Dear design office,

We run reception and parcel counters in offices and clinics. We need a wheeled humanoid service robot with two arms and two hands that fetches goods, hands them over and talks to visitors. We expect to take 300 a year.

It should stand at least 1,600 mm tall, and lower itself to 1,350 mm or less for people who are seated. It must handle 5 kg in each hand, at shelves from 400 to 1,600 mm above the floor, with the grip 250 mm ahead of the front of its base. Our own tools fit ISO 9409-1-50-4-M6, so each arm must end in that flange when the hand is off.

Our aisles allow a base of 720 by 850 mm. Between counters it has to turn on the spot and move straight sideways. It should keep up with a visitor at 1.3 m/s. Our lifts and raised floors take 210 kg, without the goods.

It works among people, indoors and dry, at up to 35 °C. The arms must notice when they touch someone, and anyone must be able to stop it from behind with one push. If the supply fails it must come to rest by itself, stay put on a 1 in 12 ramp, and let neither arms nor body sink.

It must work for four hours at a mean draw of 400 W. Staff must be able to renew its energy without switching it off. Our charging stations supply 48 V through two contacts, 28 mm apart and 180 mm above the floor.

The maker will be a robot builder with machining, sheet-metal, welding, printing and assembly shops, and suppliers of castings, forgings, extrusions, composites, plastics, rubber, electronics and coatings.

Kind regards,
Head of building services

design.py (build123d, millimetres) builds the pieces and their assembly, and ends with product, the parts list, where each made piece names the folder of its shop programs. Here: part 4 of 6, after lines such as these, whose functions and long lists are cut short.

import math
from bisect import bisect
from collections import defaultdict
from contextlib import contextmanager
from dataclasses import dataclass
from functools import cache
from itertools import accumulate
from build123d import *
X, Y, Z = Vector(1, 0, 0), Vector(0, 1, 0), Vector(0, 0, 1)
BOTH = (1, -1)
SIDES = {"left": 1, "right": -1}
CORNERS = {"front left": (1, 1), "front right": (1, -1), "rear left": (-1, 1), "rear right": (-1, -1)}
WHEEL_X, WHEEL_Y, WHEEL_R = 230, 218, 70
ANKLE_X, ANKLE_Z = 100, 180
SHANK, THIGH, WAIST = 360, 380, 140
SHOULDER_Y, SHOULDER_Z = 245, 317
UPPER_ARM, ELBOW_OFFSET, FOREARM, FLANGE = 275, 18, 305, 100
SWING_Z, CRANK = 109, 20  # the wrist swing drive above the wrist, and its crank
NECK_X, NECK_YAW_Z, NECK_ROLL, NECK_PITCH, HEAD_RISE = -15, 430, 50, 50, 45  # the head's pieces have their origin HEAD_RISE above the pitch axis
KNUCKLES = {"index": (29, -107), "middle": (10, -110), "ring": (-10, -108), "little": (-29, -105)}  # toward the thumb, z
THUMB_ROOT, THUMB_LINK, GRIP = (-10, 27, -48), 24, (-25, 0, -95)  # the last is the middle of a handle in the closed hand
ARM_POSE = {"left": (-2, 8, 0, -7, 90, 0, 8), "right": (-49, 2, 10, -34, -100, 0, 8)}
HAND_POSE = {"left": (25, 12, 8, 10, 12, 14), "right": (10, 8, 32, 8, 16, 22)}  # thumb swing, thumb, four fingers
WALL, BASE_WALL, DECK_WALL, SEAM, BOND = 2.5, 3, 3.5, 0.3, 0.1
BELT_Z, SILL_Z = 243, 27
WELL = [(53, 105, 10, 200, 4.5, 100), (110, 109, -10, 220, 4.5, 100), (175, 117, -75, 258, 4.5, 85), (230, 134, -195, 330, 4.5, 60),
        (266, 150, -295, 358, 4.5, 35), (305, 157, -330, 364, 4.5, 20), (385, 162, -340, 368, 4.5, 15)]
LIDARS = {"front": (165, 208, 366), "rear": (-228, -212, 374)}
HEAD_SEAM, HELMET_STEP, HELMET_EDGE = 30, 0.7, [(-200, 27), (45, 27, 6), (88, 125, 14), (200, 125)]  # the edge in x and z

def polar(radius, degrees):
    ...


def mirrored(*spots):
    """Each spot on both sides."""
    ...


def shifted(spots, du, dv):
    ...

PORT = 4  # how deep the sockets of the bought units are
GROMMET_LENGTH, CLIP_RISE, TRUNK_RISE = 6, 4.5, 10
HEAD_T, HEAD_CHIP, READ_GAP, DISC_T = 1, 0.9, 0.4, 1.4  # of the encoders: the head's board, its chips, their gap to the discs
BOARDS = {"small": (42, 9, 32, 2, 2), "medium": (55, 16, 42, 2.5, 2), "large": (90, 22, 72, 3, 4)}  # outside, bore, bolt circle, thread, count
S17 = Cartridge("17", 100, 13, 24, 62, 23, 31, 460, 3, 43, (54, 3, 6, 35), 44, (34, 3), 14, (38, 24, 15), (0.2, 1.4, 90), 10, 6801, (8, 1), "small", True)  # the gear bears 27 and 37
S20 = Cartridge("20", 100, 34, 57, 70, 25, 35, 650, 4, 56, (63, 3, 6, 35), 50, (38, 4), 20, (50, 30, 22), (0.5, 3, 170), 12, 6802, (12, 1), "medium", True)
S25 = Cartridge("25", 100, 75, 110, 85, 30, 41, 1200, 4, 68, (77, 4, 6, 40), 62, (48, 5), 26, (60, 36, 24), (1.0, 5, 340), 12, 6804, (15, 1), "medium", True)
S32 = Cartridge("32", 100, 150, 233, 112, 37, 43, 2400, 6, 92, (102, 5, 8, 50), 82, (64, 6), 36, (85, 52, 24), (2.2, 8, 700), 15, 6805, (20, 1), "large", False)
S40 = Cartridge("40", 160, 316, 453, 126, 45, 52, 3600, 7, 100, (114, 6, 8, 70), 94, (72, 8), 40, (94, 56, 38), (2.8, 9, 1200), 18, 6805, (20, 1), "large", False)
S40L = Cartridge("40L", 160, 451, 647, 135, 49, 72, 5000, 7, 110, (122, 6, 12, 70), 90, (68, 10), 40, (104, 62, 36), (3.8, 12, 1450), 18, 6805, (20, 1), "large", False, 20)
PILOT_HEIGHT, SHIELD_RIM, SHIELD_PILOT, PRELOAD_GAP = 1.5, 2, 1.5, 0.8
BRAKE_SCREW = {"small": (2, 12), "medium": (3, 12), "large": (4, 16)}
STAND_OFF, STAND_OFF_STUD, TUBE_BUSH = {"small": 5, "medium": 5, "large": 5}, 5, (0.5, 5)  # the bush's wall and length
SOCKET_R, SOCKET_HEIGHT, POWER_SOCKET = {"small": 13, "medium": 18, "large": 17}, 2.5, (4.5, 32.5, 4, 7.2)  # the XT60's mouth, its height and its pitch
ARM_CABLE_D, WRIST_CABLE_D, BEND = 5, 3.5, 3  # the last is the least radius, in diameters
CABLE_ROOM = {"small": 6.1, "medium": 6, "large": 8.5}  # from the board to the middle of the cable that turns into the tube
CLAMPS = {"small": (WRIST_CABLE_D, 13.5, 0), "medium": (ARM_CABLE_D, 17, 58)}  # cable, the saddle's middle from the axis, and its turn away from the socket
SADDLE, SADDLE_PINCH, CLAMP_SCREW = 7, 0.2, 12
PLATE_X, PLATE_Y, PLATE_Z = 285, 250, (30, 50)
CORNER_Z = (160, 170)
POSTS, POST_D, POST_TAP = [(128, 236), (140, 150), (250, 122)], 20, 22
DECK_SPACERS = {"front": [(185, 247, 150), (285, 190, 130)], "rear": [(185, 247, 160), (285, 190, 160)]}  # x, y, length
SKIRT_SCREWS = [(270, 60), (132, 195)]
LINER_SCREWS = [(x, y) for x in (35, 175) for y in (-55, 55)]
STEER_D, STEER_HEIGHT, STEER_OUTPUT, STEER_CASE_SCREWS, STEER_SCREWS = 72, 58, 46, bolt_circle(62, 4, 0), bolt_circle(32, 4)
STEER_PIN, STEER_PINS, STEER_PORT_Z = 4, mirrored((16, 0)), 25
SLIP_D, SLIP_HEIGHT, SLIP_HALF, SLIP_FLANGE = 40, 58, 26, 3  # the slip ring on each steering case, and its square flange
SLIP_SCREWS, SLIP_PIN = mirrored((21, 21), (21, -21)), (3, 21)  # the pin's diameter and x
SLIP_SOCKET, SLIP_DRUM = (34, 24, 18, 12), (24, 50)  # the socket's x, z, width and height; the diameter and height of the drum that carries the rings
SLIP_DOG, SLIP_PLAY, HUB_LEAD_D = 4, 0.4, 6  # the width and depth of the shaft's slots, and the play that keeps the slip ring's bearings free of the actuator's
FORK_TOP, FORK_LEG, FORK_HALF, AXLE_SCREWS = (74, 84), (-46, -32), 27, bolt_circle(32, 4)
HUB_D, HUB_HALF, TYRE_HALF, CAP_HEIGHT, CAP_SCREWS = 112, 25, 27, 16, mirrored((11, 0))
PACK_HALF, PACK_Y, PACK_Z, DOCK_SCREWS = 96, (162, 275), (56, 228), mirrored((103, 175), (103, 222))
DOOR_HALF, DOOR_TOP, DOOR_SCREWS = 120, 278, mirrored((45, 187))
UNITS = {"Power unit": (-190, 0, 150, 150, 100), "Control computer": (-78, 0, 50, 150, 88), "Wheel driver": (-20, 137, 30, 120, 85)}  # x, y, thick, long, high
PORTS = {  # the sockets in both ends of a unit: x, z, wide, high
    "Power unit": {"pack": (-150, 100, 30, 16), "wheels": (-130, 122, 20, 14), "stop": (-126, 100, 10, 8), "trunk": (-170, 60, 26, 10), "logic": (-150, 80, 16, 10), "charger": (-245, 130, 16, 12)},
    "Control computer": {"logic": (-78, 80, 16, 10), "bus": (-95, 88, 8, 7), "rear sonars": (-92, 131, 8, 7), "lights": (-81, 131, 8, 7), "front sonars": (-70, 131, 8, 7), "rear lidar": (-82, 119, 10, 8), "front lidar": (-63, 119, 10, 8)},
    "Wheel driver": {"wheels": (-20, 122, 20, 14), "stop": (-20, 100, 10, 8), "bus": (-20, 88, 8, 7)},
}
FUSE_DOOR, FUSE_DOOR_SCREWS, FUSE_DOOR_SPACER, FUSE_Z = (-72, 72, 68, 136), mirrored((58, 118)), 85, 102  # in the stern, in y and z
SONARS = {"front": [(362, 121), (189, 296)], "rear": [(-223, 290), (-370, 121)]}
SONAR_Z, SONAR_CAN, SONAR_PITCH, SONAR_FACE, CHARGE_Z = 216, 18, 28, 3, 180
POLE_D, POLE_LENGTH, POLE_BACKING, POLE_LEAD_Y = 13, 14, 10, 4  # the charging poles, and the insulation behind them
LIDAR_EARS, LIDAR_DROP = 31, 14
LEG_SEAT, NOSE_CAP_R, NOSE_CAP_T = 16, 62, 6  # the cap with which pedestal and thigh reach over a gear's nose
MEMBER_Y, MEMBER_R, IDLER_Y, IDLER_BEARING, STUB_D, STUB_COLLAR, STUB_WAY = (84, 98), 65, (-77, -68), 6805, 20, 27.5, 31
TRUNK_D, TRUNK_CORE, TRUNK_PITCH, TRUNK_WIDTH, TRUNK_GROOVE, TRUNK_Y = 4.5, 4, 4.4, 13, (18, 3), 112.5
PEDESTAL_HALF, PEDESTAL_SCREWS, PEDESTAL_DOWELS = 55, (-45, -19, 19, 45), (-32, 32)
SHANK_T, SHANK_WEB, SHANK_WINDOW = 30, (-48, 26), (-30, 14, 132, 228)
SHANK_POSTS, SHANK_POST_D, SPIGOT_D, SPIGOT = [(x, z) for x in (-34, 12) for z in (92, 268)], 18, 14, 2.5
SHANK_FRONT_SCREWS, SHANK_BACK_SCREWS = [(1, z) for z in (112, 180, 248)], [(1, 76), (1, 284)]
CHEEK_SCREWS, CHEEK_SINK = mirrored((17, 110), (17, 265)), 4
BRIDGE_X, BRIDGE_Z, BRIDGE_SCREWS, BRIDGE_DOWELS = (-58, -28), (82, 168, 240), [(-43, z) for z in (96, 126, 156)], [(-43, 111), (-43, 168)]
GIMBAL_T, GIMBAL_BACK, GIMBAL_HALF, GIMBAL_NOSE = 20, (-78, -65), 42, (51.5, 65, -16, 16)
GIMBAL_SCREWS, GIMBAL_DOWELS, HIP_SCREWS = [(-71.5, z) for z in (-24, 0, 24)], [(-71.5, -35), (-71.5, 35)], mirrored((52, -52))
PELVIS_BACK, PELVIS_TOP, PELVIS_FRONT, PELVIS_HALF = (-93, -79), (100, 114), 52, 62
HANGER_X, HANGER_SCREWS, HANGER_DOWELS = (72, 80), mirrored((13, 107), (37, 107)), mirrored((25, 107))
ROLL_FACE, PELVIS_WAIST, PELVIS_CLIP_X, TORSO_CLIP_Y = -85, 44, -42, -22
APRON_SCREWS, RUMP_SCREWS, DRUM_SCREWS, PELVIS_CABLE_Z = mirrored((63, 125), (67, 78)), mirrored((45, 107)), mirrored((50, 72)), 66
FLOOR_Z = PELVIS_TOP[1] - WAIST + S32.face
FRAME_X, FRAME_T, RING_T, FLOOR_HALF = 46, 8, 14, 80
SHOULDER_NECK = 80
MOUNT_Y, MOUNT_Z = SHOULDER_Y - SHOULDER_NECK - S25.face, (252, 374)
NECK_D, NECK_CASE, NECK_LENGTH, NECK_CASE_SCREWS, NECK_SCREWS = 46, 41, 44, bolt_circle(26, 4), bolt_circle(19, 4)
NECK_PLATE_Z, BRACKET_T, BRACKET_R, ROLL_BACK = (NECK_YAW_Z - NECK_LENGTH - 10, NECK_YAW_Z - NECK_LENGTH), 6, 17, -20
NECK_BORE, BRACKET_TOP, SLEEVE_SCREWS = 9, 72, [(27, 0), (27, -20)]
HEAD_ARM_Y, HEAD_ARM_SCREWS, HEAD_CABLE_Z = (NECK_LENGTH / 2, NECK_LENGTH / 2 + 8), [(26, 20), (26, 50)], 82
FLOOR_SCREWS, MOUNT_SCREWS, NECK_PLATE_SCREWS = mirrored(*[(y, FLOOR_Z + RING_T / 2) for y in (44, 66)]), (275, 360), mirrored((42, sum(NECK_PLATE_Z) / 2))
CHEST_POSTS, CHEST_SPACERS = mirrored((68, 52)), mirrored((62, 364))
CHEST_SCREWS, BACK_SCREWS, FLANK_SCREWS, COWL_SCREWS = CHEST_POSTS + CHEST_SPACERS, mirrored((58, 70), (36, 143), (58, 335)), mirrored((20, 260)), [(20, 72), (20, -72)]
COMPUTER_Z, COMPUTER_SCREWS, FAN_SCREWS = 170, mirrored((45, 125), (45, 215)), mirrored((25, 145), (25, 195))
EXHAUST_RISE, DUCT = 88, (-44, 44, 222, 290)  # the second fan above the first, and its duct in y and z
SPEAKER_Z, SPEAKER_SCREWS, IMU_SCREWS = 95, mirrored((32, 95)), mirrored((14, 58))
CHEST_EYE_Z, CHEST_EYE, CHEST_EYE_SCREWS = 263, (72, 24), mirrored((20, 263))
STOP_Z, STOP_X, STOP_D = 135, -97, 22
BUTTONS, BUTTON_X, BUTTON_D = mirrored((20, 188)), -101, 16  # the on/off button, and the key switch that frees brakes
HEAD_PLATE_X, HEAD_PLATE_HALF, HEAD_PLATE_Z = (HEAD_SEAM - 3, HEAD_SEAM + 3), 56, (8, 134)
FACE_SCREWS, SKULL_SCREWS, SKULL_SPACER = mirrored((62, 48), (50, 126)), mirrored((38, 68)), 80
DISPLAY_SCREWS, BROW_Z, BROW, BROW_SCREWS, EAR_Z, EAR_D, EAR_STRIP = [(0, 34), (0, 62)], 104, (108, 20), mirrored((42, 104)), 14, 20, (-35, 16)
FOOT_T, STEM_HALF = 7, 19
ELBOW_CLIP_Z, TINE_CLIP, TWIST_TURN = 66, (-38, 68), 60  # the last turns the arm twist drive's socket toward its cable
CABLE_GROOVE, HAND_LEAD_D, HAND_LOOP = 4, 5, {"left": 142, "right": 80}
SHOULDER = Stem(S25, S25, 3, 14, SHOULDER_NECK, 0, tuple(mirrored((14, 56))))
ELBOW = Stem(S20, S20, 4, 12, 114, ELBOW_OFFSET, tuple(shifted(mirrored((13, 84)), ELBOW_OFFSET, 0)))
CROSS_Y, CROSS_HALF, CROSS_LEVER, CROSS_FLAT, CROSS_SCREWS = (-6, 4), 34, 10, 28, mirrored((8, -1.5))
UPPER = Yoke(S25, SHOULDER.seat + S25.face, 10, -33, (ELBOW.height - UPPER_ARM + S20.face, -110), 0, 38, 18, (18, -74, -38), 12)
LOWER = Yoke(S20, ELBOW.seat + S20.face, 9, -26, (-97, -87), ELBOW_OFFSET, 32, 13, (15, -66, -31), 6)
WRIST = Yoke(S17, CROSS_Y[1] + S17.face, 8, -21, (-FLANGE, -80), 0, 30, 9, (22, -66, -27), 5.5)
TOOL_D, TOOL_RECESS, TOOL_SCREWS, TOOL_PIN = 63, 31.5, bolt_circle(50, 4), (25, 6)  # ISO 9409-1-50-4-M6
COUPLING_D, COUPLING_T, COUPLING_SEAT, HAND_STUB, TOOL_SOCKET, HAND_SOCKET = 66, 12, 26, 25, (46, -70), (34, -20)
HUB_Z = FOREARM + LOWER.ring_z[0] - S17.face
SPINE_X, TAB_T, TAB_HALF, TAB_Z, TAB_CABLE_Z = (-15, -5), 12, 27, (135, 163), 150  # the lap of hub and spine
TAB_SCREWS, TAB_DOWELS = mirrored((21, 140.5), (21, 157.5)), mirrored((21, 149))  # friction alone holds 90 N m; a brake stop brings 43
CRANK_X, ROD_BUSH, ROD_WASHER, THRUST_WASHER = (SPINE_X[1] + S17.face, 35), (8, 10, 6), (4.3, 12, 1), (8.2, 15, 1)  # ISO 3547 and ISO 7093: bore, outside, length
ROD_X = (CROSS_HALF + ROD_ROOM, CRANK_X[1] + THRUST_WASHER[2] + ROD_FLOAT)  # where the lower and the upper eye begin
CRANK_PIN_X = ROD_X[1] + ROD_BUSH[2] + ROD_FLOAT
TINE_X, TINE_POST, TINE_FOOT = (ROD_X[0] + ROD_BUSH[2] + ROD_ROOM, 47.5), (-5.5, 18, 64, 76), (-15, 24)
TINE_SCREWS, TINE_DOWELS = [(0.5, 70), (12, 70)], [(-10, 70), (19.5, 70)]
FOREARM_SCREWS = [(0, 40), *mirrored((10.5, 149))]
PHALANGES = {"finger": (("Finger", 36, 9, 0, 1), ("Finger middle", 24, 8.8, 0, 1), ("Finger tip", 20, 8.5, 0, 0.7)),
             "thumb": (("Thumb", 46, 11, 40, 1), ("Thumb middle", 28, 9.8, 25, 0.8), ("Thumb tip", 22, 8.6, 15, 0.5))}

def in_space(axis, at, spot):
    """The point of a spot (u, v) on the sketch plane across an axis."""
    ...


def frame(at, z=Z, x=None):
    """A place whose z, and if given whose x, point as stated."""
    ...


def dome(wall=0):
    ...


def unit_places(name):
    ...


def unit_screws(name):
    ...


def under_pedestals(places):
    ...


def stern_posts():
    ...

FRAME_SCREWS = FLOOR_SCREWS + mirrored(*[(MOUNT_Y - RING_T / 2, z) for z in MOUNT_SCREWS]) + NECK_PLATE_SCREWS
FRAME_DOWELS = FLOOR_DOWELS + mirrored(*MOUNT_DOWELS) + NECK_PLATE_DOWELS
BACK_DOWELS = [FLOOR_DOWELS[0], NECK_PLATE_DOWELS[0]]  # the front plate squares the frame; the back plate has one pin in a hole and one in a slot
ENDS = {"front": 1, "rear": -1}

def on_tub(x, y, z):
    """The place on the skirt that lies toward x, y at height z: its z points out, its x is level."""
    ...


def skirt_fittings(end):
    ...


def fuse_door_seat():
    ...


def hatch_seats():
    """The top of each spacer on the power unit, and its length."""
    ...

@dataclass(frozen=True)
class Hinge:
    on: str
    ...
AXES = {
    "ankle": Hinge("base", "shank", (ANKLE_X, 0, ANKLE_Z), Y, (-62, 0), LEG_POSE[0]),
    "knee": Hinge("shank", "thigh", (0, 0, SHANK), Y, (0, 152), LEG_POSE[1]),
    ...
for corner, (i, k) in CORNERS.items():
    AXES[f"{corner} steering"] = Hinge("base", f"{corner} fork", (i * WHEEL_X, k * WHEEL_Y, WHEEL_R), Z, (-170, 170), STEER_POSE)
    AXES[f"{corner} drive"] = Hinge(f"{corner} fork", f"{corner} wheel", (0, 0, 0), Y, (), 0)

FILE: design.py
for side, k in SIDES.items():
    arm, hand = ARM_POSE[side], HAND_POSE[side]
    AXES[f"{side} shoulder pitch"] = Hinge("torso", f"{side} shoulder", (0, k * SHOULDER_Y, SHOULDER_Z), Y, (-176, 176), arm[0])
    AXES[f"{side} shoulder roll"] = Hinge(f"{side} shoulder", f"{side} upper arm", (0, 0, 0), X, (k * 90 - 118, k * 90 + 118), arm[1])
    AXES[f"{side} arm twist"] = Hinge(f"{side} upper arm", f"{side} elbow stem", (0, 0, -UPPER_ARM), Z, (-176, 176), arm[2])
    AXES[f"{side} elbow"] = Hinge(f"{side} elbow stem", f"{side} elbow fork", (ELBOW_OFFSET, 0, 0), Y, (-143, 58), arm[3])
    AXES[f"{side} forearm twist"] = Hinge(f"{side} elbow fork", f"{side} forearm", (-ELBOW_OFFSET, 0, -FOREARM), Z, (-176, 176), arm[4])
    AXES[f"{side} wrist swing"] = Hinge(f"{side} forearm", f"{side} crank", (0, 0, SWING_Z), X, (-58, 58), arm[5])
    AXES[f"{side} crank pin"] = Hinge(f"{side} crank", f"{side} rod", (0, -CRANK, 0), X, (-58, 58), -arm[5])
    AXES[f"{side} wrist pivot"] = Hinge(f"{side} forearm", f"{side} cross", (0, 0, 0), X, (-58, 58), arm[5])
    AXES[f"{side} wrist bend"] = Hinge(f"{side} cross", f"{side} hand", (0, 0, 0), Y, (-88, 88), arm[6])
    AXES[f"{side} thumb swing"] = Hinge(f"{side} hand", f"{side} thumb root", (THUMB_ROOT[0], -k * THUMB_ROOT[1], THUMB_ROOT[2] - FLANGE), Z * -k, (0, 80), hand[0])
    AXES[f"{side} thumb bend"] = Hinge(f"{side} thumb root", f"{side} thumb", (0, -k * THUMB_LINK, 0), X * k, (0, 40), hand[1])
    for (finger, (y, z)), angle in zip(KNUCKLES.items(), hand[2:]):
        AXES[f"{side} {finger} bend"] = Hinge(f"{side} hand", f"{side} {finger} finger", (0, -k * y, z - FLANGE), Y, (0, 80), angle)
    for digit in ("thumb", *KNUCKLES):
        first, bones = AXES[f"{side} {digit} bend"], PHALANGES.get(digit, PHALANGES["finger"])
        for before, (piece, _, _, _, ratio), (_, length, _, spread, _) in zip((first.moves, f"{side} {digit} middle"), bones[1:], bones):
            link, (down, out) = f"{side} {digit} {piece.split()[1]}", polar(length, spread)
            AXES[f"{link} joint"] = Hinge(before, link, (0, -k * out, -down), first.axis, (0, first.limits[1] * ratio), first.pose * ratio)

LINK = {"base": Rot(0, 0, 180)}  # the robot faces -x
for hinge in AXES.values():
    LINK[hinge.moves] = LINK[hinge.on] * Pos(hinge.at) * Location((0, 0, 0), tuple(hinge.axis), hinge.pose)


def point(link, at):
    """A point of a link, in the product's frame."""
    return [round(v, 3) for v in (LINK[link] * Pos(at)).position]


def heading(place, way):
    return [round(v, 6) for v in (place * Pos(way)).position - place.position]


# ================================================================ assembly: where each copy goes, on which link, and in what order
# The cables are not in the order: each is threaded through its joint's tube, its plug housing fitted and plugged in, before the next link goes on
PLACES, BODIES, JOINS, ORDER = defaultdict(list), {link: [] for link in LINK}, [], []
DRIVES, ROTORS, COUPLES, PACKS, TENDONS, NAMED = [], [], [], [], [], {}
BENCHES, DIGIT_DRIVE = [ORDER], {"rated": 0.5, "peak": 1, "speed": 120}
HERE, IN_HEAD = Location(), Pos(0, 0, HEAD_RISE)
QUARTER = Rot(0, 0, 90)  # turns a link drawn about x to a joint about y


def lay(piece, link, at=HERE, body=None):
    """Adds a copy, placed in a link's frame, and gives its name."""
    PLACES[piece].append(LINK[link] * at)
    BODIES.setdefault(body or link, []).append(name := f"{piece}-{len(PLACES[piece])}")
    return name


def put(copies, link, way, travel):
    BENCHES[-1].append({"put": copies, "from": heading(LINK[link], way), "travel": travel})


def fit(piece, link, at=HERE, way=Z, travel=120, **joined):
    """Lays one copy and puts it in from that way; press=, glue= name what it is joined to."""
    put([name := lay(piece, link, at)], link, heading(at, way), travel)
    JOINS.extend([name, other, how] for how, other in joined.items())
    return name


def fit_lined(piece, link, at, way, travel, *cable_holes):
    """A piece with a grommet in each cable hole: (diameter, the middle of the edge that it guards, the way out)."""
    with aside(f"{link} {piece.lower()}", link, way, travel, at):
        name = fit(piece, link, at)
        for d, edge, out in cable_holes:
            fit(f"Grommet {d}", link, at * frame(edge, out) * Pos(0, 0, 0.5 - GROMMET_LENGTH), -Z, 20, press=name)
    return name


def fit_clip(d, link, on, foot, up, along, at=HERE):
    fit(f"Cable clip {d}", link, at * frame(foot, up, along), Z, 20, glue=on)


def screw(kind, link, at, axis, way, seat, spots, well=0):
    """Screws whose heads bear on the plane across an axis, driven from its plus or minus side. Those that go into metal have a thread-locking patch."""
    copies = [lay(kind, link, at * frame(in_space(axis, seat, spot), axis * way)) for spot in spots]
    put(copies, link, heading(at, axis * way), float(kind.rpartition("x")[2]) + 6 + well)


def fit_dowels(size, link, into, axis, way, tip, spots, at=HERE):
    """Pins pressed in from one side of the plane across an axis, until their tips stand on that plane."""
    copies = [lay(f"Dowel {size}", link, at * frame(in_space(axis, tip, spot), axis * -way)) for spot in spots]
    put(copies, link, heading(at, axis * way), 25)
    JOINS.extend([copy, into, "press"] for copy in copies)


@contextmanager
def aside(name, link, way, travel=200, at=HERE):
    """What is fitted inside is built on a bench of its own, and then put in as one."""
    BENCHES.append([])
    yield
    steps = BENCHES.pop()
    BENCHES[-1].append({"group": name, "steps": steps})
    put([f"@{name}"], link, heading(at, way), travel)


def clamp_place(c, seat):
    return seat * Pos(0, 0, c.parts_z - CABLE_ROOM[c.board]) * Rot(180, 0, 0) * Rot(0, 0, -CLAMPS[c.board][2])


def fit_cartridge(joint, c, host, seat, driven, face, speed, from_rear=False, clamp=None):
    """seat: the cartridge's origin on the link that holds it; face: its output face on the link that it turns; clamp: the arm cable that twists in its tube."""
    rotor, axis, out, (m, long) = f"{joint} rotor", heading(seat, Z), face * Pos(0, 0, -c.face), BRAKE_SCREW[c.board]

    def bearing(z):
        rings = [lay(f"Bearing {c.bearing} outer", host, seat * Pos(0, 0, z)), lay(f"Bearing {c.bearing} inner", host, seat * Pos(0, 0, z), rotor)]
        put(rings, host, axis, 100)
        return rings

    def turning(piece, way, **joined):
        put([name := lay(f"{piece} {c.size}", host, seat, rotor)], host, heading(seat, way), 120)
        JOINS.extend([name, other, how] for how, other in joined.items())
        return name

    with aside(f"{joint} cartridge", host, -Z if from_rear else Z, 100, seat):
        housing = fit(f"Housing {c.size}", host, seat)
        rear = bearing(c.brake_z[0] - c.width)
        brake = [lay(f"Brake {c.size}", host, seat), lay(f"Brake disc {c.size}", host, seat, rotor)]
        put(brake, host, axis, 100)
        screw(f"Cap screw M{m}x{long}", host, seat, Z, -1, c.rear + m + 0.5, c.brake_spots)
        stator = fit(f"Stator {c.size}", host, seat, glue=housing)
        with aside(rotor, host, Z, 120, seat):
            shaft = turning("Rotor shaft", Z)
            magnets = turning("Rotor", Z, glue=shaft)
            put([bush := lay(f"Tube bush {c.tube[0]}", host, seat * Pos(0, 0, c.motor_disc_z), rotor)], host, heading(seat, -Z), 20)
        front = bearing(c.bearing_z)
        fit(f"Preload washer {c.race}", host, seat * Pos(0, 0, c.flange - PRELOAD_GAP))
        fit(f"Shield {c.size}", host, seat, press=housing)
        wave, output = lay(f"Wave generator {c.size}", host, seat, rotor), lay(f"Gear output {c.size}", driven, out)
        gear = [lay(f"Gear ring {c.size}", host, seat), lay(f"Output seal {c.size}", host, seat), wave, output]
        put(gear + ([lay(f"Torque sensor {c.size}", driven, out)] if c.sensor else []), host, axis, 60)
        turning("Motor encoder", -Z, glue=shaft)
        fit(f"Encoder head {c.board}", host, seat * Pos(0, 0, c.rear), -Z, 20)
        put([lay(f"Stand-off {c.board}", host, seat * frame((*spot, c.rear - HEAD_T), -Z, X)) for spot in c.board_spots], host, heading(seat, -Z), 15)
        tube = fit(f"Cable tube {c.size}", driven, out, -Z, 140, glue=output)
        fit(f"Output encoder {c.size}", driven, out, -Z, 20, glue=tube)
        fit(f"Drive board {c.board}", host, seat * Pos(0, 0, c.board_z) * Rot(180, 0, 0), Z, 20)
        screws = STAND_OFF[c.board]
        if clamp:
            (d, y, _), screws, bridge = CLAMPS[c.board], CLAMP_SCREW, clamp_place(c, seat)
            saddle = fit(f"Cable clamp {c.board}", host, bridge, Z, 20)
            if clamp < d:
                fit(f"Grommet {d}", host, bridge * frame((0, y - GROMMET_LENGTH / 2, 0), Y), Z, 10, press=saddle)
        screw(f"Cap screw M{BOARDS[c.board][3]}x{screws}", host, seat, Z, -1, c.parts_z + STAND_OFF[c.board] - screws, c.board_spots)
    _, thread, _, length = c.ring_screws
    screw(f"Cap screw M{thread}x{length}", host, seat, Z, -1 if from_rear else 1, 0 if from_rear else c.front, c.ring_spots)
    JOINS.extend([[rear[0], housing, "press"], [rear[1], shaft, "press"], [front[1], shaft, "press"], [bush, shaft, "press"], [brake[1], shaft, "glue"], [wave, shaft, "glue"]])
    hinge = AXES[joint]
    ROTORS.append({"name": rotor, "type": "hinge", "on": host, "moves": rotor, "at": point(host, seat.position), "axis": heading(LINK[hinge.moves], hinge.axis)})
    COUPLES.append({"follows": rotor, "drive": joint, "ratio": -c.ratio if host == hinge.on else c.ratio, "between": [wave, output], "unit": True})
    DRIVES.append({"joint": joint, "by": [stator, magnets], "rated": c.rated, "peak": c.peak, "speed": speed, "brake": True})
    NAMED[joint] = (c, host, seat)
    return housing


def fit_barrel_clip(joint, housing, d):
    """Holds the cable that comes out of the joint before, ahead of its last bend to this drive's socket."""
    c, host, seat = NAMED[joint]
    fit_clip(d, host, housing, (0, (c.barrel - c.barrel_play) / 2, over_socket(c, d) + BEND * d + 4), Y, Z, seat)


def over_socket(c, d):
    """The z of a bus cable where it ends on its plug."""
    return c.parts_z - (SOCKET_HEIGHT - 0.3) - d / 2


def fit_stub(link, outer_link, at, plate):
    """An idler stub, and its bearing pressed on; the outer ring belongs to the link that goes over it."""
    stub, at = fit("Idler stub", link, at, Z, 20, press=plate), at * Pos(0, 0, MEMBER_Y[0] + IDLER_Y[0])
    rings = [lay(f"Bearing {IDLER_BEARING} outer", link, at, outer_link), lay(f"Bearing {IDLER_BEARING} inner", link, at)]
    put(rings, link, heading(at, Z), 20)
    JOINS.append([rings[1], stub, "press"])


def slip_ring_place(corner):
    i, k = CORNERS[corner]
    return frame((i * WHEEL_X, k * WHEEL_Y, CORNER_Z[1] + STEER_HEIGHT), Z, X * -i)


def fit_steering(corner):
    i, k = CORNERS[corner]
    posts, axle = [(i * x, k * y) for x, y in POSTS], (i * WHEEL_X, k * WHEEL_Y)
    put([lay("Post", "base", Pos(*spot, PLATE_Z[1])) for spot in posts], "base", Z, 120)
    screw("Sunk screw M8x35", "base", HERE, Z, -1, PLATE_Z[0], posts)
    with aside(f"{corner} steering unit", "base", Z):
        fit("Corner plate", "base", frame((0, 0, sum(CORNER_Z) / 2), Z * i * k, X * i))
        steering = [lay("Steering case", "base", Pos(*axle, CORNER_Z[1])), lay("Steering output", f"{corner} fork", Pos(0, 0, FORK_TOP[1]))]
        put(steering, "base", Z, 40)
        screw("Button screw M4x20", "base", Pos(axle), Z, -1, CORNER_Z[0], STEER_CASE_SCREWS)
        seat = slip_ring_place(corner)
        put([lay("Slip ring stator", "base", seat), lay("Slip ring rotor", f"{corner} fork", Pos(0, 0, seat.position.Z - WHEEL_R))], "base", Z, 40)
        screw("Button screw M3x8", "base", seat, Z, 1, SLIP_FLANGE, SLIP_SCREWS)
    screw("Cap screw M8x25", "base", HERE, Z, 1, CORNER_Z[1], [spot for spot in posts if spot not in stern_posts()])
    DRIVES.append({"joint": f"{corner} steering", "by": steering, "rated": 9, "peak": 25, "speed": 180})


def fit_wheel(corner):
    fork, wheel, outward = f"{corner} fork", f"{corner} wheel", Rot(0, 0, 90 - 90 * CORNERS[corner][1])
    hub = outward * frame((0, 0, 0), Y, X)
    fit("Wheel fork", fork, outward, -Z, 140)
    screw("Cap screw M5x12", fork, outward, Z, -1, FORK_TOP[0] + 5, STEER_SCREWS)
    with aside(wheel, fork, -Z, 140):
        motor = [lay("Hub stator", fork, hub), lay("Hub rotor", wheel, hub)]
        NAMED[wheel] = lay("Tyre", wheel, hub)
        put([*motor, NAMED[wheel]], fork, heading(hub, Z), 70)
        cap = fit("Hub cap", wheel, hub * Pos(0, 0, HUB_HALF), Z, 20)
        screw("Button screw M3x8", wheel, hub, Z, 1, HUB_HALF + WALL, CAP_SCREWS)
        fit("Hub badge", wheel, hub * Pos(0, 0, HUB_HALF + CAP_HEIGHT), Z, 20, glue=cap)
    screw("Cap screw M5x16", fork, outward, Y, -1, FORK_LEG[0] + 5, AXLE_SCREWS)
    DRIVES.append({"joint": f"{corner} drive", "by": motor, "rated": 12, "peak": 32, "speed": 1230, "brake": True})


def fit_base():
    plate = fit("Base plate", "base")
    fit_dowels("6x16", "base", plate, Z, 1, PLATE_Z[1] + 6, under_pedestals(PEDESTAL_DOWELS))
    for x in (-125, -10):
        fit_clip(TRUNK_WIDTH, "base", plate, (x, TRUNK_Y, PLATE_Z[1]), Z, X)
    for corner in CORNERS:
        fit_steering(corner)
    for name in UNITS:
        for place in unit_places(name):
            fit(name, "base", place, Z, 200)
            screw("Button screw M5x12", "base", place, Z, 1, 3, unit_screws(name))
    fit("Stern beam", "base")
    screw("Cap screw M8x35", "base", HERE, Z, 1, 2 * CORNER_Z[1] - CORNER_Z[0], stern_posts())
    for end, i in reversed(ENDS.items()):
        with aside(f"{end} deck", "base", Z):
            deck = fit(f"Deck {end}", "base")
            fit("Lidar", "base", Pos(LIDARS[end]), -Z, 160)
            screw("Tapping screw 2.9x9.5", "base", Pos(LIDARS[end]), Z, -1, -LIDAR_DROP - 2, mirrored((LIDAR_EARS, 0)))
            put([lay(f"Deck spacer {length}", "base", Pos(i * x, k * y, CORNER_Z[1])) for x, y, length in DECK_SPACERS[end] for k in BOTH], "base", -Z, 100)
            for side in SIDES if end == "rear" else ():
                light = fit(f"Deck light {side}", "base", travel=60, glue=deck)
                fit(f"Deck strip {side}", "base", way=-Z, travel=200, glue=light)
        screw("Button screw M5x20", "base", HERE, Z, -1, CORNER_Z[0], [(i * x, k * y) for x, y, _ in DECK_SPACERS[end] for k in BOTH])
    fit("Well liner", "base", travel=330)
    screw("Button screw M5x12", "base", HERE, Z, 1, WELL[0][0], LINER_SCREWS)
    put([lay(f"Hatch spacer {length}", "base", frame(at, -Z)) for at, length in hatch_seats()], "base", Z, 200)
    fit("Service hatch", "base", travel=250)
    put([lay("Button screw M4x10", "base", Pos(at + Z * BASE_WALL)) for at, _ in hatch_seats()], "base", Z, 40)
    for end, i in ENDS.items():
        skirt = fit(f"Skirt {end}", "base", way=-Z, travel=260)
        screw("Button screw M5x12", "base", HERE, Z, -1, SILL_Z, [(i * x, k * y) for x, y in SKIRT_SCREWS for k in BOTH])
        for piece, place in skirt_fittings(end):
            copies = [lay(piece, "base", place), *[lay("Charging pole", "base", place * Pos(k * SONAR_PITCH / 2, 0, 0)) for k in BOTH if piece != "Sonar"]]
            put(copies, "base", heading(place, Z), 35)
            JOINS.append([copies[0], skirt, "glue"])
    put([lay(f"Hatch spacer {FUSE_DOOR_SPACER}", "base", frame((fuse_door_seat(), *spot), X)) for spot in FUSE_DOOR_SCREWS], "base", -X, 120)
    fit("Fuse door", "base", way=-X, travel=60)
    screw("Button screw M4x10", "base", HERE, X, -1, fuse_door_seat() - WALL, FUSE_DOOR_SCREWS, 15)
    for corner in CORNERS:
        fit_wheel(corner)


def fit_batteries():
    for side, k in SIDES.items():
        bay, tray = Rot(0, 0, 90 - 90 * k), f"{side} battery"
        unit = [lay("Battery dock", "base", bay), lay("Battery pack", "base", bay, tray)]
        put(unit, "base", Y * k, 180)
        screw("Sunk screw M6x30", "base", bay, Z, -1, PLATE_Z[0], DOCK_SCREWS)
        LINK[tray] = LINK["base"]
        with aside(f"{side} door", tray, Y * k, 80):
            door = fit(f"Door {side}", tray)
            fit(f"Door cap {side}", tray, travel=30, glue=door)
            fit(f"Kick plate {side}", tray, way=Y * k, travel=60, glue=door)
        screw("Button screw M4x10", tray, bay, Y, 1, PACK_Y[1] + BASE_WALL, DOOR_SCREWS)
        PACKS.append({"name": f"{tray} slide", "type": "slide", "on": "base", "moves": tray, "at": point("base", (0, k * PACK_Y[0], PACK_Z[0])), "axis": heading(LINK["base"], Y * k),
                      "range": [0, 170], "comes_out": True, "holds_by": unit})


def fit_leg_cartridge(joint, c, host, z, driven, driven_z, speed, x=0):
    fit_cartridge(joint, c, host, frame((0, LEG_SEAT, z), Y, X), driven, frame((x, LEG_SEAT + c.face, driven_z), Y, X), speed)


def screw_leg_output(c, link, at):
    face = LEG_SEAT + c.face
    screw_output(c, link, at, Y, 1, face, NOSE_CAP_T if c.nose else MEMBER_Y[1] - c.output_screws[1] - face, c.output_spots())


def fit_shank():
    ankle = Pos(ANKLE_X, 0, ANKLE_Z)
    with aside("shank", "base", Z, 340):
        fit("Shank frame", "shank")
        fit_leg_cartridge("ankle", S40L, "shank", 0, "base", ANKLE_Z, 45, ANKLE_X)
        fit_leg_cartridge("knee", S40L, "shank", SHANK, "thigh", 0, 60)
        put([lay("Shank post", "shank", frame((x, IDLER_Y[1], z), Y)) for x, z in SHANK_POSTS], "shank", -Y, 60)
        with aside("shank idler", "shank", -Y, 30):
            plate = fit("Shank idler", "shank")
            for z, outer_link in ((0, "base"), (SHANK, "thigh")):
                fit_stub("shank", outer_link, frame((0, IDLER_Y[0], z), -Y), plate)
            for z in (110, SHANK - 110):
                fit_clip(TRUNK_WIDTH, "shank", plate, (-10, IDLER_Y[1], z), Y, Z)
        screw("Sunk screw M8x80", "shank", HERE, Y, -1, IDLER_Y[0], SHANK_POSTS)
        fit("Shank cover front", "shank", way=X, travel=80)
        screw("Tapping screw 4.2x22", "shank", HERE, X, -1, SHANK_WINDOW[1], SHANK_FRONT_SCREWS)
        fit("Shank cover back", "shank", way=-X, travel=80)
        screw("Button screw M4x10", "shank", HERE, X, -1, SHANK_WEB[0] - WALL, SHANK_BACK_SCREWS)
        for side, k in SIDES.items():
            fit(f"Pedestal {side}", "base", ankle, Y * k, 30)
        screw_leg_output(S40L, "base", ankle)
    screw("Sunk screw M8x35", "base", HERE, Z, -1, PLATE_Z[0], under_pedestals(PEDESTAL_SCREWS))


def fit_waist():
    with aside("waist", "thigh", -Y):
        pelvis = fit_lined("Pelvis frame", "pelvis", HERE, Z, 120, (16, (PELVIS_BACK[1], 0, PELVIS_CABLE_Z), X), (S32.tube[0] - 2, (0, 0, PELVIS_TOP[0]), -Z))
        fit_cartridge("waist roll", S32, "pelvis", frame((ROLL_FACE - S32.face, 0, 0), X, -Y), "hip", frame((ROLL_FACE, 0, 0), X, Y), 60, from_rear=True)
        with aside("torso floor", "torso", Z, 60):
            fit("Torso floor", "torso")
            fit_cartridge("waist yaw", S32, "torso", frame((0, 0, FLOOR_Z), -Z, Y), "pelvis", frame((0, 0, PELVIS_TOP[1]), -Z, X), 90)
        screw("Cap screw M6x16", "pelvis", HERE, Z, -1, PELVIS_TOP[0] + 6, S32.output_spots())
        fit_clip(TRUNK_WIDTH, "pelvis", pelvis, (PELVIS_CLIP_X, 0, PELVIS_TOP[0]), -Z, X)
        with aside("hip gimbal", "hip", X, 170):
            gimbal = fit("Hip gimbal", "hip")
            fit_dowels("6x16", "hip", gimbal, Y, -1, IDLER_Y[1] - 6, GIMBAL_DOWELS)
        screw("Cap screw M6x22", "hip", HERE, X, 1, GIMBAL_BACK[1] - 6, S32.output_spots())
        fit_leg_cartridge("waist pitch", S40, "hip", 0, "thigh", THIGH, 60)
        with aside("hip idler", "hip", -Y, 30):
            fit_stub("hip", "thigh", frame((0, IDLER_Y[0], 0), -Y), fit("Hip idler", "hip"))
        screw("Cap screw M6x20", "hip", HERE, Y, -1, IDLER_Y[0] + 6, GIMBAL_SCREWS)
        for side, k in SIDES.items():
            fit(f"Hip cover {side}", "hip", way=Y * k, travel=100)
            screw("Button screw M3x8", "hip", HERE, Y, k, LEG_SEAT + WALL if k > 0 else LEG_SEAT - GIMBAL_T - WALL, HIP_SCREWS)
        fit_dowels("6x16", "pelvis", pelvis, X, 1, PELVIS_FRONT + 6, HANGER_DOWELS)
        with aside("pelvis hanger", "pelvis", X, 30):
            hanger, seat = fit("Pelvis hanger", "pelvis"), frame((HANGER_X[0], 0, 0), X)
            rings = [lay(f"Bearing {IDLER_BEARING} outer", "pelvis", seat), lay(f"Bearing {IDLER_BEARING} inner", "pelvis", seat, "hip")]
            put(rings, "pelvis", -X, 20)
            JOINS.append([rings[0], hanger, "press"])
        screw("Cap screw M6x40", "pelvis", HERE, X, 1, HANGER_X[1], HANGER_SCREWS)


def fit_thigh():
    member = fit("Thigh member left", "thigh", way=Y, travel=30)
    for z in (80, THIGH - 70):
        fit_clip(TRUNK_WIDTH, "thigh", member, (0, MEMBER_Y[1] - TRUNK_GROOVE[1], z), Y, Z)
    screw_leg_output(S40L, "thigh", HERE)
    fit_waist()
    screw_leg_output(S40, "thigh", Pos(0, 0, THIGH))
    with aside("thigh bridge", "thigh", -Y, 190):
        bridge = fit("Thigh bridge", "thigh")
        for k in BOTH:
            fit_dowels("6x16", "thigh", bridge, Y, k, k * (MEMBER_Y[0] + 6), BRIDGE_DOWELS)
    fit("Thigh member right", "thigh", way=-Y, travel=30)
    for k in BOTH:
        screw("Cap screw M6x20", "thigh", HERE, Y, k, k * (MEMBER_Y[1] - 6), BRIDGE_SCREWS)
        cheek = Rot(0, 0, 90 - 90 * k)
        fit("Thigh cheek", "thigh", cheek, Y, 30)
        screw("Tapping screw 4.2x22", "thigh", cheek, Y, -1, MEMBER_Y[0] + CHEEK_SINK, CHEEK_SCREWS)
    fit("Drum", "pelvis", way=-X)
    screw("Button screw M4x10", "pelvis", HERE, X, -1, PELVIS_BACK[0] - WALL, DRUM_SCREWS)
    fit("Pelvis shell front", "pelvis", way=X)
    screw("Tapping screw 4.2x16", "pelvis", HERE, X, -1, HANGER_X[0], APRON_SCREWS)
    fit("Pelvis shell back", "pelvis", way=-X, travel=200)
    screw("Button screw M4x10", "pelvis", HERE, X, -1, PELVIS_BACK[0] - WALL, RUMP_SCREWS)


def shoulder_place(k):
    """The shoulder link's foot points at the torso. The right arm's first two links are the left one's, turned round."""
    return Rot(0, 0, 90 - 90 * k) * Rot(90, 0, 0)


def fit_neck_drive(joint, back, face, seat, speed):
    hinge = AXES[joint]
    unit = [lay("Neck case", hinge.on, back), lay("Neck output", hinge.moves, face)]
    put(unit, hinge.on, heading(back, Z), 50)
    screw(f"Cap screw M3x{seat + 6}", hinge.on, back, Z, -1, -seat, NECK_CASE_SCREWS)
    DRIVES.append({"joint": joint, "by": unit, "rated": 3, "peak": 8, "speed": speed})
    return face


def fit_torso():
    outer = FRAME_X + FRAME_T
    fit("Inertial sensor", "torso", travel=60)
    screw("Button screw M3x8", "torso", HERE, Z, 1, FLOOR_Z + RING_T + WALL, IMU_SCREWS)
    with aside("front plate", "torso", X):
        plate = fit("Front plate", "torso", frame((FRAME_X, 0, 0), X, Y))
        fit_dowels("5x14", "torso", plate, X, -1, FRAME_X - 6, FRAME_DOWELS)
        for piece, way, seat, spots in (("Fan", -1, outer, FAN_SCREWS), ("Speaker", 1, FRAME_X, SPEAKER_SCREWS), ("Chest camera", 1, FRAME_X, CHEST_EYE_SCREWS)):
            fit(piece, "torso", way=X * way, travel=70)
            screw("Cap screw M4x16", "torso", HERE, X, -way, seat, spots)
    screw("Cap screw M5x20", "torso", HERE, X, 1, outer, FLOOR_SCREWS)
    for side, k in SIDES.items():
        mount = Rot(0, 0, 90 - 90 * k)
        with aside(f"{side} shoulder mount", "torso", -X):
            fit("Shoulder mount", "torso", mount)
            fit_cartridge(f"{side} shoulder pitch", S25, "torso", mount * frame((0, MOUNT_Y, SHOULDER_Z), Y, X), f"{side} shoulder", shoulder_place(k) * frame((0, 0, SHOULDER_NECK), -Z, X), 150, clamp=ARM_CABLE_D)
    with aside("neck plate", "torso", -X):
        fit("Neck plate", "torso")
        fit_neck_drive("neck yaw", Pos(NECK_X, 0, NECK_PLATE_Z[1]), HERE, 10, 120)
    screw("Cap screw M5x20", "torso", HERE, X, 1, outer, FRAME_SCREWS[len(FLOOR_SCREWS):])
    with aside("back plate", "torso", -X):
        plate = fit("Back plate", "torso", frame((-outer, 0, 0), X, Y))
        fit_dowels("5x14", "torso", plate, X, 1, 6 - FRAME_X, BACK_DOWELS)
        fit("Fan", "torso", Pos(0, 0, EXHAUST_RISE) * Rot(0, 0, 180), -X, 70)
        fit_clip(TRUNK_WIDTH, "torso", fit("Vision computer", "torso", way=X), (0, TORSO_CLIP_Y, COMPUTER_Z - 55), -Z, Y)
        screw("Cap screw M4x16", "torso", HERE, X, -1, -outer, COMPUTER_SCREWS + shifted(FAN_SCREWS, 0, EXHAUST_RISE))
    screw("Cap screw M5x20", "torso", HERE, X, -1, -outer, FRAME_SCREWS)


def fit_neck():
    front, side = ROLL_BACK + NECK_LENGTH, NECK_LENGTH / 2
    fit_lined("Lower neck bracket", "lower neck", HERE, Z, 30, (NECK_BORE, (0, 0, BRACKET_T), Z), (NECK_BORE, (ROLL_BACK - BRACKET_T, 0, NECK_ROLL), -X))
    screw("Cap screw M3x12", "lower neck", HERE, Z, 1, BRACKET_T, NECK_SCREWS)
    face = fit_neck_drive("neck roll", frame((ROLL_BACK, 0, NECK_ROLL), X, Y), frame((front, 0, 0), X, Y), BRACKET_T, 90)
    fit_lined("Upper neck bracket", "upper neck", HERE, X, 60, (NECK_BORE, (front + BRACKET_T, 0, 0), X), (NECK_BORE, (0, -side - BRACKET_T, NECK_PITCH), -Y))
    screw("Cap screw M3x12", "upper neck", face, Z, 1, BRACKET_T, NECK_SCREWS)
    face = fit_neck_drive("neck pitch", frame((0, -side, NECK_PITCH), Y, X), frame((0, side, 0), Y, X), BRACKET_T, 90)
    fit_lined("Head arm", "head", HERE, Y, 30, (NECK_BORE, (0, HEAD_ARM_Y[1], 0), Y))
    screw("Cap screw M3x14", "head", face, Z, 1, HEAD_ARM_Y[1] - side, NECK_SCREWS)
    fit("Neck cowl", "torso", travel=260)
    screw("Button screw M3x8", "torso", HERE, Z, 1, NECK_PLATE_Z[1] + WALL, COWL_SCREWS)
    fit("Neck sleeve", "upper neck", travel=150)
    screw("Button screw M3x8", "upper neck", HERE, Z, 1, BRACKET_TOP + WALL, SLEEVE_SCREWS)

def fit_head():
    with aside("camera carrier", "head", X):
        fit_lined("Head frame", "head", IN_HEAD, Z, 120, (16, (HEAD_PLATE_X[0], 0, HEAD_CABLE_Z), -X))
        fit("Brow camera", "head", IN_HEAD, X, 80)
        screw("Cap screw M4x12", "head", IN_HEAD, X, -1, HEAD_PLATE_X[0], BROW_SCREWS)
    screw("Cap screw M4x12", "head", IN_HEAD, X, 1, HEAD_PLATE_X[1], HEAD_ARM_SCREWS)
    fit("Display", "head", IN_HEAD, X, 80)
    screw("Cap screw M4x12", "head", IN_HEAD, X, -1, HEAD_PLATE_X[0], DISPLAY_SCREWS)
    put([lay("Skull spacer", "head", IN_HEAD * frame((HEAD_PLATE_X[0] - SKULL_SPACER, *spot), X)) for spot in SKULL_SCREWS], "head", -X, 50)
    for k in BOTH:
        fit("Fisheye", "head", IN_HEAD * frame((HEAD_SEAM, k * HEAD_PLATE_HALF, EAR_Z), Y * k), Z, 15)
    with aside("face", "head", X, 100):
        fit("Visor", "head", IN_HEAD, X, 50, glue=fit("Face shell", "head", IN_HEAD))
        put([lay("Cover spacer", "head", IN_HEAD * frame((HEAD_PLATE_X[1], *spot), X)) for spot in FACE_SCREWS], "head", -X, 60)
    screw("Cap screw M4x12", "head", IN_HEAD, X, -1, HEAD_PLATE_X[0], FACE_SCREWS)
    skull = fit("Skull", "head", IN_HEAD, -X)
    screw("Button screw M4x10", "head", IN_HEAD, X, -1, HEAD_PLATE_X[0] - SKULL_SPACER - WALL, SKULL_SCREWS)
    for side, k in SIDES.items():
        fit(f"Temple panel {side}", "head", IN_HEAD, Y * k, 30, glue=skull)
        fit(f"Ear strip {side}", "head", IN_HEAD, Y * k, 30, glue=skull)


def fit_torso_shells():
    with aside("chest shell", "torso", X, 160):
        fit("Chest shell", "torso")
        put([lay("Cover spacer", "torso", frame((FRAME_X + FRAME_T, *spot), X)) for spot in CHEST_SPACERS], "torso", -X, 120)
    screw("Cap screw M4x16", "torso", HERE, X, -1, FRAME_X, CHEST_SPACERS)
    screw("Tapping screw 4.2x22", "torso", HERE, X, -1, FRAME_X, CHEST_POSTS, 2 * FRAME_X + FRAME_T)
    with aside("back shell", "torso", -X, 100):
        fit("Back shell", "torso")
        fit("Stop button", "torso", frame((STOP_X, 0, STOP_Z), -X), Z, 50)
        fit("Stop nut", "torso", frame((STOP_X + WALL, 0, STOP_Z), X), Z, 80)
        for piece, spot in zip(("Push button", "Key switch"), BUTTONS):
            fit(piece, "torso", frame((BUTTON_X, *spot), -X), Z, 50)
            fit("Button nut", "torso", frame((BUTTON_X + WALL, *spot), X), Z, 80)
    screw("Button screw M4x10", "torso", HERE, X, -1, -FRAME_X - FRAME_T - WALL, BACK_SCREWS)
    for side, k in SIDES.items():
        with aside(f"{side} flank", "torso", Y * k, 70):
            flank = fit(f"Flank {side}", "torso")
            light = fit(f"Flank light {side}", "torso", way=Y * k, travel=60, glue=flank)
            fit(f"Flank strip {side}", "torso", way=Y * -k, travel=60, glue=light)
        screw("Button screw M3x8", "torso", HERE, Y, k, k * (MOUNT_Y + WALL), FLANK_SCREWS)


def screw_output(c, link, at, axis, way, face, grip, spots):
    m = c.output_screws[1]
    length = max(n for n in (6, 8, 10, 12, 14, 16, 20, 25) if n <= grip + 1.5 * m + 0.5)
    screw(f"Cap screw M{m}x{length}", link, at, axis, way, face + way * grip, spots)


def fit_stem(name, s, link, at, joint, driven, driven_at, speed, cable):
    """The link on its foot, the next cartridge in its ring, and the two halves of its band."""
    plate = fit_lined(f"{name} link", link, at, -Z, 30, (s.on.tube[0] - 2, (0, s.offset, s.height - FOOT_T), -Z))
    screw_output(s.on, link, at, Z, -1, s.height, FOOT_T, shifted(s.on.output_spots(), 0, s.offset))
    housing = fit_cartridge(joint, s.holds, link, at * frame((s.seat, 0, 0), X, Y), driven, driven_at * frame((s.seat + s.holds.face, 0, 0), X, Y), speed, clamp=cable)
    if s is SHOULDER:
        fit_barrel_clip(joint, housing, ARM_CABLE_D)
    else:
        fit_clip(ARM_CABLE_D, link, plate, (s.seat - s.thick, s.offset, ELBOW_CLIP_Z), -X, Z, at)
    for half, k, seat in (("front", 1, s.seat), ("back", -1, s.seat - s.thick)):
        fit(f"{name} band {half}", link, at, X * k, 70)
        screw("Button screw M3x8", link, at, X, k, seat + k * WALL, s.cover_screws, 35)


def screw_cheek(y, link, at, copy, cable):
    screw_output(y.on, link, at, X, 1, y.face, y.thick - y.on.output_screws[1], y.on.output_spots())
    fit_clip(cable, link, copy, (y.face + y.thick - CABLE_GROOVE, 0, round(0.7 * y.knee)), X, Z, at)


def fit_sleeves(y, link, at, halves):
    """Gives the half on the cheek's side."""
    copies = [lay(piece, link, at * Rot(0, 0, turn)) for piece, turn in halves]
    for k, copy in zip(BOTH, copies):
        put([copy], link, heading(at, X * k), 70)
        screw("Button screw M3x8", link, at, X, k, k * (y.flat + WALL), y.cover_screws)
    return copies[0]


def fit_wrist(side):
    forearm, crank, rod, cross, hand = (f"{side} {link}" for link in ("forearm", "crank", "rod", "cross", "hand"))

    def tine(half, k):
        with aside(f"{side} {half} tine", forearm, X * k, 60):
            plate = fit(f"Wrist tine {half}", forearm)
            fit("Wrist bush", forearm, frame((k * TINE_X[0], 0, 0), X * k), -Z, 20, press=plate)
            if k < 0:
                fit_clip(WRIST_CABLE_D, forearm, plate, (TINE_CLIP[0], TINE_FOOT[0], TINE_CLIP[1]), -Y, Z)

    fit_lined("Forearm hub", forearm, HERE, -Z, 30, (S17.tube[0] - 2, (0, 0, HUB_Z - FOOT_T), -Z))
    screw_output(S17, forearm, HERE, Z, -1, HUB_Z, FOOT_T, S17.output_spots())
    with aside(f"{side} forearm spine", forearm, -X, 70):
        spine = fit("Forearm spine", forearm)
        fit_dowels("4x20", forearm, spine, X, 1, SPINE_X[1] + 5, TINE_DOWELS)
        fit_dowels("5x14", forearm, spine, X, 1, SPINE_X[1] + 6, TAB_DOWELS)
        housing = fit_cartridge(f"{side} wrist swing", S17, forearm, frame((SPINE_X[1], 0, SWING_Z), X, Y), crank, frame((CRANK_X[0], 0, 0), X, Z), 200)
        fit_barrel_clip(f"{side} wrist swing", housing, WRIST_CABLE_D)
        fit("Crank", crank, way=X, travel=20)
        screw_output(S17, crank, HERE, X, 1, CRANK_X[0], 3, S17.output_spots(90))
    screw("Cap screw M5x20", forearm, HERE, X, -1, SPINE_X[0], TAB_SCREWS)
    tine("back", -1)
    with aside(f"{side} cross", cross, X, 100):
        fit("Wrist cross", cross)
        housing = fit_cartridge(f"{side} wrist bend", S17, cross, frame((0, CROSS_Y[1], 0), Y, -Z), hand, frame((0, WRIST.face, 0), Y, X), 200, clamp=WRIST_CABLE_D)
        fit_barrel_clip(f"{side} wrist bend", housing, WRIST_CABLE_D)
        for half in (HERE, Rot(0, 180, 0)):
            fit("Cross cover", cross, half, Z, 30)
            screw("Button screw M3x8", cross, half, Z, 1, CROSS_FLAT + WALL, CROSS_SCREWS)
    fit("Thrust washer", crank, frame((CRANK_X[1], -CRANK, 0), X), Z, 15)
    with aside(rod, rod, X, 20):
        bar = fit("Wrist rod", rod)
        for x, z in zip(ROD_X, (-SWING_Z, 0)):
            fit("Rod bush", rod, frame((x, 0, z), X), Z, 15, press=bar)
    fit("Rod washer", crank, frame((CRANK_PIN_X, -CRANK, 0), X), Z, 15)
    screw("Button screw M4x10", crank, HERE, X, 1, CRANK_PIN_X + ROD_WASHER[2], [(-CRANK, 0)])
    tine("front", 1)
    screw("Cap screw M5x65", forearm, HERE, X, 1, TINE_X[1] - 5, TINE_SCREWS)


def lay_digit(side, digit, root):
    """Three phalanges: the hand's actuator bends the first, and a crossed tendon from the bone before takes each further joint with it."""
    k, joint, copies = SIDES[side], f"{side} {digit} bend", []
    chain = [joint, f"{side} {digit} middle joint", f"{side} {digit} tip joint"]
    for i, (piece, _, _, spread, ratio) in enumerate(PHALANGES.get(digit, PHALANGES["finger"])):
        copies.append(lay(piece, AXES[chain[i]].moves, Rot(-k * spread, 0, 0) * QUARTER if digit == "thumb" else HERE))
        if i:
            COUPLES.append({"follows": chain[i], "drive": joint, "ratio": ratio, "cable": True})
    TENDONS.append([(AXES[name].moves, (0, 0, 0)) for name in chain])
    DRIVES.append({"joint": joint, "by": [root, copies[0]], **DIGIT_DRIVE})
    return copies


def fit_hand(side):
    hand, flange = f"{side} hand", Pos(0, 0, -FLANGE)
    screw_cheek(WRIST, hand, QUARTER, fit("Tool flange", hand, QUARTER, X, 90), WRIST_CABLE_D)
    with aside(f"{hand} coupling", hand, -Z, 20):
        fit_dowels("6x16", hand, fit("Hand coupling", hand, flange), Z, 1, 6, [(-TOOL_PIN[0], 0)], flange)
    screw("Cap screw M6x16", hand, flange, Z, -1, 6.5 - COUPLING_T, TOOL_SCREWS)
    NAMED[hand] = palm = lay(f"Palm {side}", hand, flange)
    root = lay("Thumb root", f"{side} thumb root", Rot(0, 0, 90 - 90 * SIDES[side]))
    DRIVES.append({"joint": f"{side} thumb swing", "by": [palm, root], **DIGIT_DRIVE})
    digits = lay_digit(side, "thumb", root) + [copy for finger in KNUCKLES for copy in lay_digit(side, finger, palm)]
    put([palm, lay(f"Hand back {side}", hand, flange), lay("Hand light", hand, flange), root, *digits], hand, -Z, 20)
    for k in BOTH:
        screw("Cap screw M4x20", hand, flange, Y, k, k * COUPLING_SEAT, [(0, -COUPLING_T / 2)])


def fit_arm(side):
    k = SIDES[side]
    shoulder, upper, stem, fork, forearm, hand = (f"{side} {link}" for link in ("shoulder", "upper arm", "elbow stem", "elbow fork", "forearm", "hand"))
    turn = Rot(0, 0, 90 - 90 * k)
    elbow = Pos(ELBOW_OFFSET, 0, 0) * QUARTER
    fit_stem("Shoulder", SHOULDER, shoulder, shoulder_place(k), f"{side} shoulder roll", upper, turn, 150, ARM_CABLE_D)
    screw_cheek(UPPER, upper, turn, fit("Upper arm link", upper, turn, X, 100), ARM_CABLE_D)
    fit_cartridge(f"{side} arm twist", S20, upper, turn * frame((0, 0, UPPER.ring_z[0]), -Z, polar(1, TWIST_TURN)), stem, elbow * frame((0, ELBOW_OFFSET, ELBOW.height), -Z, X), 180, clamp=ARM_CABLE_D)
    fit_stem("Elbow", ELBOW, stem, elbow, f"{side} elbow", fork, QUARTER, 180, WRIST_CABLE_D)
    screw_cheek(LOWER, fork, QUARTER, fit("Lower arm link", fork, QUARTER, X, 100), WRIST_CABLE_D)
    fit_cartridge(f"{side} forearm twist", S17, fork, QUARTER * frame((0, ELBOW_OFFSET, LOWER.ring_z[0]), -Z, X), forearm, frame((0, 0, HUB_Z), -Z, X), 200, clamp=WRIST_CABLE_D)
    fit_wrist(side)
    fit_hand(side)
    fit_sleeves(UPPER, upper, turn, [("Upper arm sleeve", 0), ("Upper arm sleeve", 180)])
    fit_sleeves(LOWER, fork, QUARTER, [("Elbow sleeve left", 0), ("Elbow sleeve right", 0)])
    sleeve = fit_sleeves(WRIST, hand, QUARTER, [("Wrist sleeve", 0), ("Wrist sleeve", 180)])
    fit("Tool socket", hand, frame((0, *TOOL_SOCKET), Y), Z, 15, glue=sleeve)
    for half, i in (("front", 1), ("back", -1)):
        fit(f"Forearm cover {half}", forearm, way=X * i, travel=60)
        screw("Button screw M3x8", forearm, HERE, X, i, i * (TINE_X[1] + WALL), FOREARM_SCREWS[:1])
        screw("Button screw M3x8", forearm, HERE, X, i, SPINE_X[1] + TAB_T + WALL if i > 0 else SPINE_X[0] - WALL, FOREARM_SCREWS[1:], 35)


def fit_robot():
    fit_base()
    fit_batteries()
    fit_shank()
    fit_thigh()
    fit_torso()
    fit_neck()
    fit_head()
    fit_torso_shells()
    for side in SIDES:
        fit_arm(side)


def lead(d, *corners, bend=4):
    """A cable through corners (link, point), each rounded to that many diameters where the legs allow."""
    spots = [Vector(point(*corner)) for corner in corners]
    legs = [b - a for a, b in zip(spots, spots[1:])]
    wanted = [0, *[bend * d * math.tan(math.radians(min(a.get_angle(b), 150)) / 2) + 0.5 for a, b in zip(legs, legs[1:])], 0]
    share = [min(1, (leg.length - 0.6) / (a + b + 0.01)) for leg, a, b in zip(legs, wanted, wanted[1:])]
    through = []
    for i, leg in enumerate(legs):
        way = leg.normalized()
        for k, sign in ((i, 1), (i + 1, -1)):
            at = spots[k] + way * sign * wanted[k] * min(share[max(k - 1, 0):k + 1])
            through.append([corners[k][0], [round(v, 2) for v in at], [round(v, 4) for v in way]])
    return {"d": d, "finish": "black rubber", "through": through}


def via(link, *spots, at=HERE):
    return [(link, (at * Pos(spot)).position) for spot in spots]


def on_skin(body, start, way):
    return max((hit for hit, _ in body.find_intersection_points(Axis(start, way))), key=way.dot)


def socket(joint, k, core=0):
    """A large drive board's bus socket, in if k is 1 and out if -1; for a power core of the trunk, its XT60."""
    (c, host, seat), (x, y, high, pitch) = NAMED[joint], POWER_SOCKET
    if core:
        y += core * pitch / 2
        return via(host, (-k * x, k * y, c.parts_z - high), (-k * 0.9 * y, k * y, c.parts_z - high - 2), at=seat)
    return via(host, (0, k * SOCKET_R[c.board], over_socket(c, TRUNK_D)), at=seat)


def through_tube(joint, k, core=0):
    """From a socket to the mouth of the cartridge's tube."""
    c, host, seat = NAMED[joint]
    behind = c.parts_z - CABLE_ROOM[c.board]
    return socket(joint, k, core) + via(host, (-k * core * TRUNK_PITCH, -k, behind) if core else (0, -4 * k, behind + 2), at=seat)


def plug(unit, slot_y, rise, side=0):
    """Up out of a socket in the top of one of the base's units."""
    return via("base", (0, slot_y, UNITS[unit][4] - PORT), (0, slot_y, rise - PLATE_Z[1]), at=unit_places(unit)[side])


def port(unit, name, k, out, beside=0):
    """Out of a socket in one end of the power unit or the control computer, as far as that y."""
    x, z = PORTS[unit][name][:2]
    return via("base", (x + beside, k * (UNITS[unit][3] / 2 - PORT), z), (x + beside, k * out, z))


def base_cables():
    power, control = "Power unit", "Control computer"
    found = [lead(4, *port(power, "logic", -1, 100), *port(control, "logic", -1, 100)[::-1]),
             lead(2.5, *via("base", (-225, -75, 70), (-225, -92, 70), (-194, -83, 54.5)))]  # bonds the supply's return to the frame
    for k in BOTH:
        x, y, _, long, _ = UNITS["Wheel driver"]
        found += [lead(d, *port(unit, name, k, y), *via("base", (x - long / 2 + PORT, k * y, PORTS["Wheel driver"][name][1]))) for d, unit, name in ((8, power, "wheels"), (4, power, "stop"), (3, control, "bus"))]
        found += [lead(4, *port(power, "charger", k, 93), *via("base", (-245, k * 93, 190)), *via("base", *[(-k * SONAR_PITCH / 2, POLE_LEAD_Y, w) for w in (-45, -POLE_LENGTH)], at=on_tub(-1, 0, CHARGE_Z)))]
        found += [lead(7, *port(power, "pack", k, 108 - pole, pole * 7), *via("base", *[(pole * 5 - 100, k * v, 66) for v in (128 - pole, PACK_Y[0] - 8)])) for pole in BOTH]
        found += [lead(1.2, *port(control, "lights", k, 100, pole), *via("base", (pole - 104, k * 150, 198), (pole - 160, k * 197, 290), on_skin(dome(BASE_WALL + 1.6), (pole - 160, k * 197, 0), Z))) for pole in BOTH]
        fittings = {end: [on_tub(x, k * y, SONAR_Z) for x, y in sorted(SONARS[end], key=lambda spot: -spot[1])] for end in ENDS}
        ways = {"rear": [(-108, k * 160, 185), (-150, k * 255, 216)], "front": [(-68, k * 149, 176), (150, k * 150, 182), (150, k * 255, 216)]}
        for end, i in ENDS.items():
            near, far = ([via("base", (u * i * k * SONAR_PITCH / 2, 0, -14), (u * i * k * SONAR_PITCH / 2, 0, -26), at=place) for u in BOTH] for place in fittings[end])
            found += [lead(2.5, *port(control, f"{end} sonars", k, 103), *via("base", *ways[end]), *near[0][::-1]),
                      lead(2.5, *near[1], *via("base", (i * 240, k * 250, 238), (i * 305, k * 205, 238)), *far[0][::-1])]
    for corner, (i, k) in CORNERS.items():
        x, y, top, inlet = i * WHEEL_X, k * WHEEL_Y, CORNER_Z[1] + STEER_HEIGHT, CORNER_Z[1] + STEER_PORT_Z
        mouth, rise, way_out = *SLIP_SOCKET[:2], FORK_TOP[1] - 5

        def from_driver(slot_x, z):
            return plug("Wheel driver", -i * slot_x, z, int(k < 0)) + via("base", (i * 112, k * 138, z), (i * 135, k * 185, z + 6))

        found += [lead(4, *from_driver(45, 186), *via("base", (x - i * 60, y, inlet), (x - i * (STEER_D / 2 - PORT), y, inlet))),
                  lead(HUB_LEAD_D, *from_driver(15, 194), *via("base", (mouth + 36, 0, rise), (mouth - PORT, 0, rise), at=slip_ring_place(corner))),
                  lead(HUB_LEAD_D, *via(f"{corner} fork", (0, 0, top - WHEEL_R), (0, 0, top - WHEEL_R - 20), (0, 4, way_out + 30), (0, 4, way_out), (0, -64, way_out), (0, -62, 0), (0, FORK_LEG[1] + 4, 0),
                                        at=Rot(0, 0, 90 - 90 * k)), bend=BEND)]
    (x, y, z), (u, v, w) = LIDARS.values()
    return found + [lead(4, *port(control, "front lidar", 1, 104), *via("base", (-58, 112, 148), (-56, 144, 168), (108, 144, 168), (108, 200, 262), (x, y, 285), (x, y, z - 34 + PORT))),
                    lead(4, *port(control, "rear lidar", -1, 108), *via("base", (-120, -125, 176), (-180, -170, 215), (u + 30, v + 20, 290), (u, v, 300), (u, v, w - 34 + PORT)))]
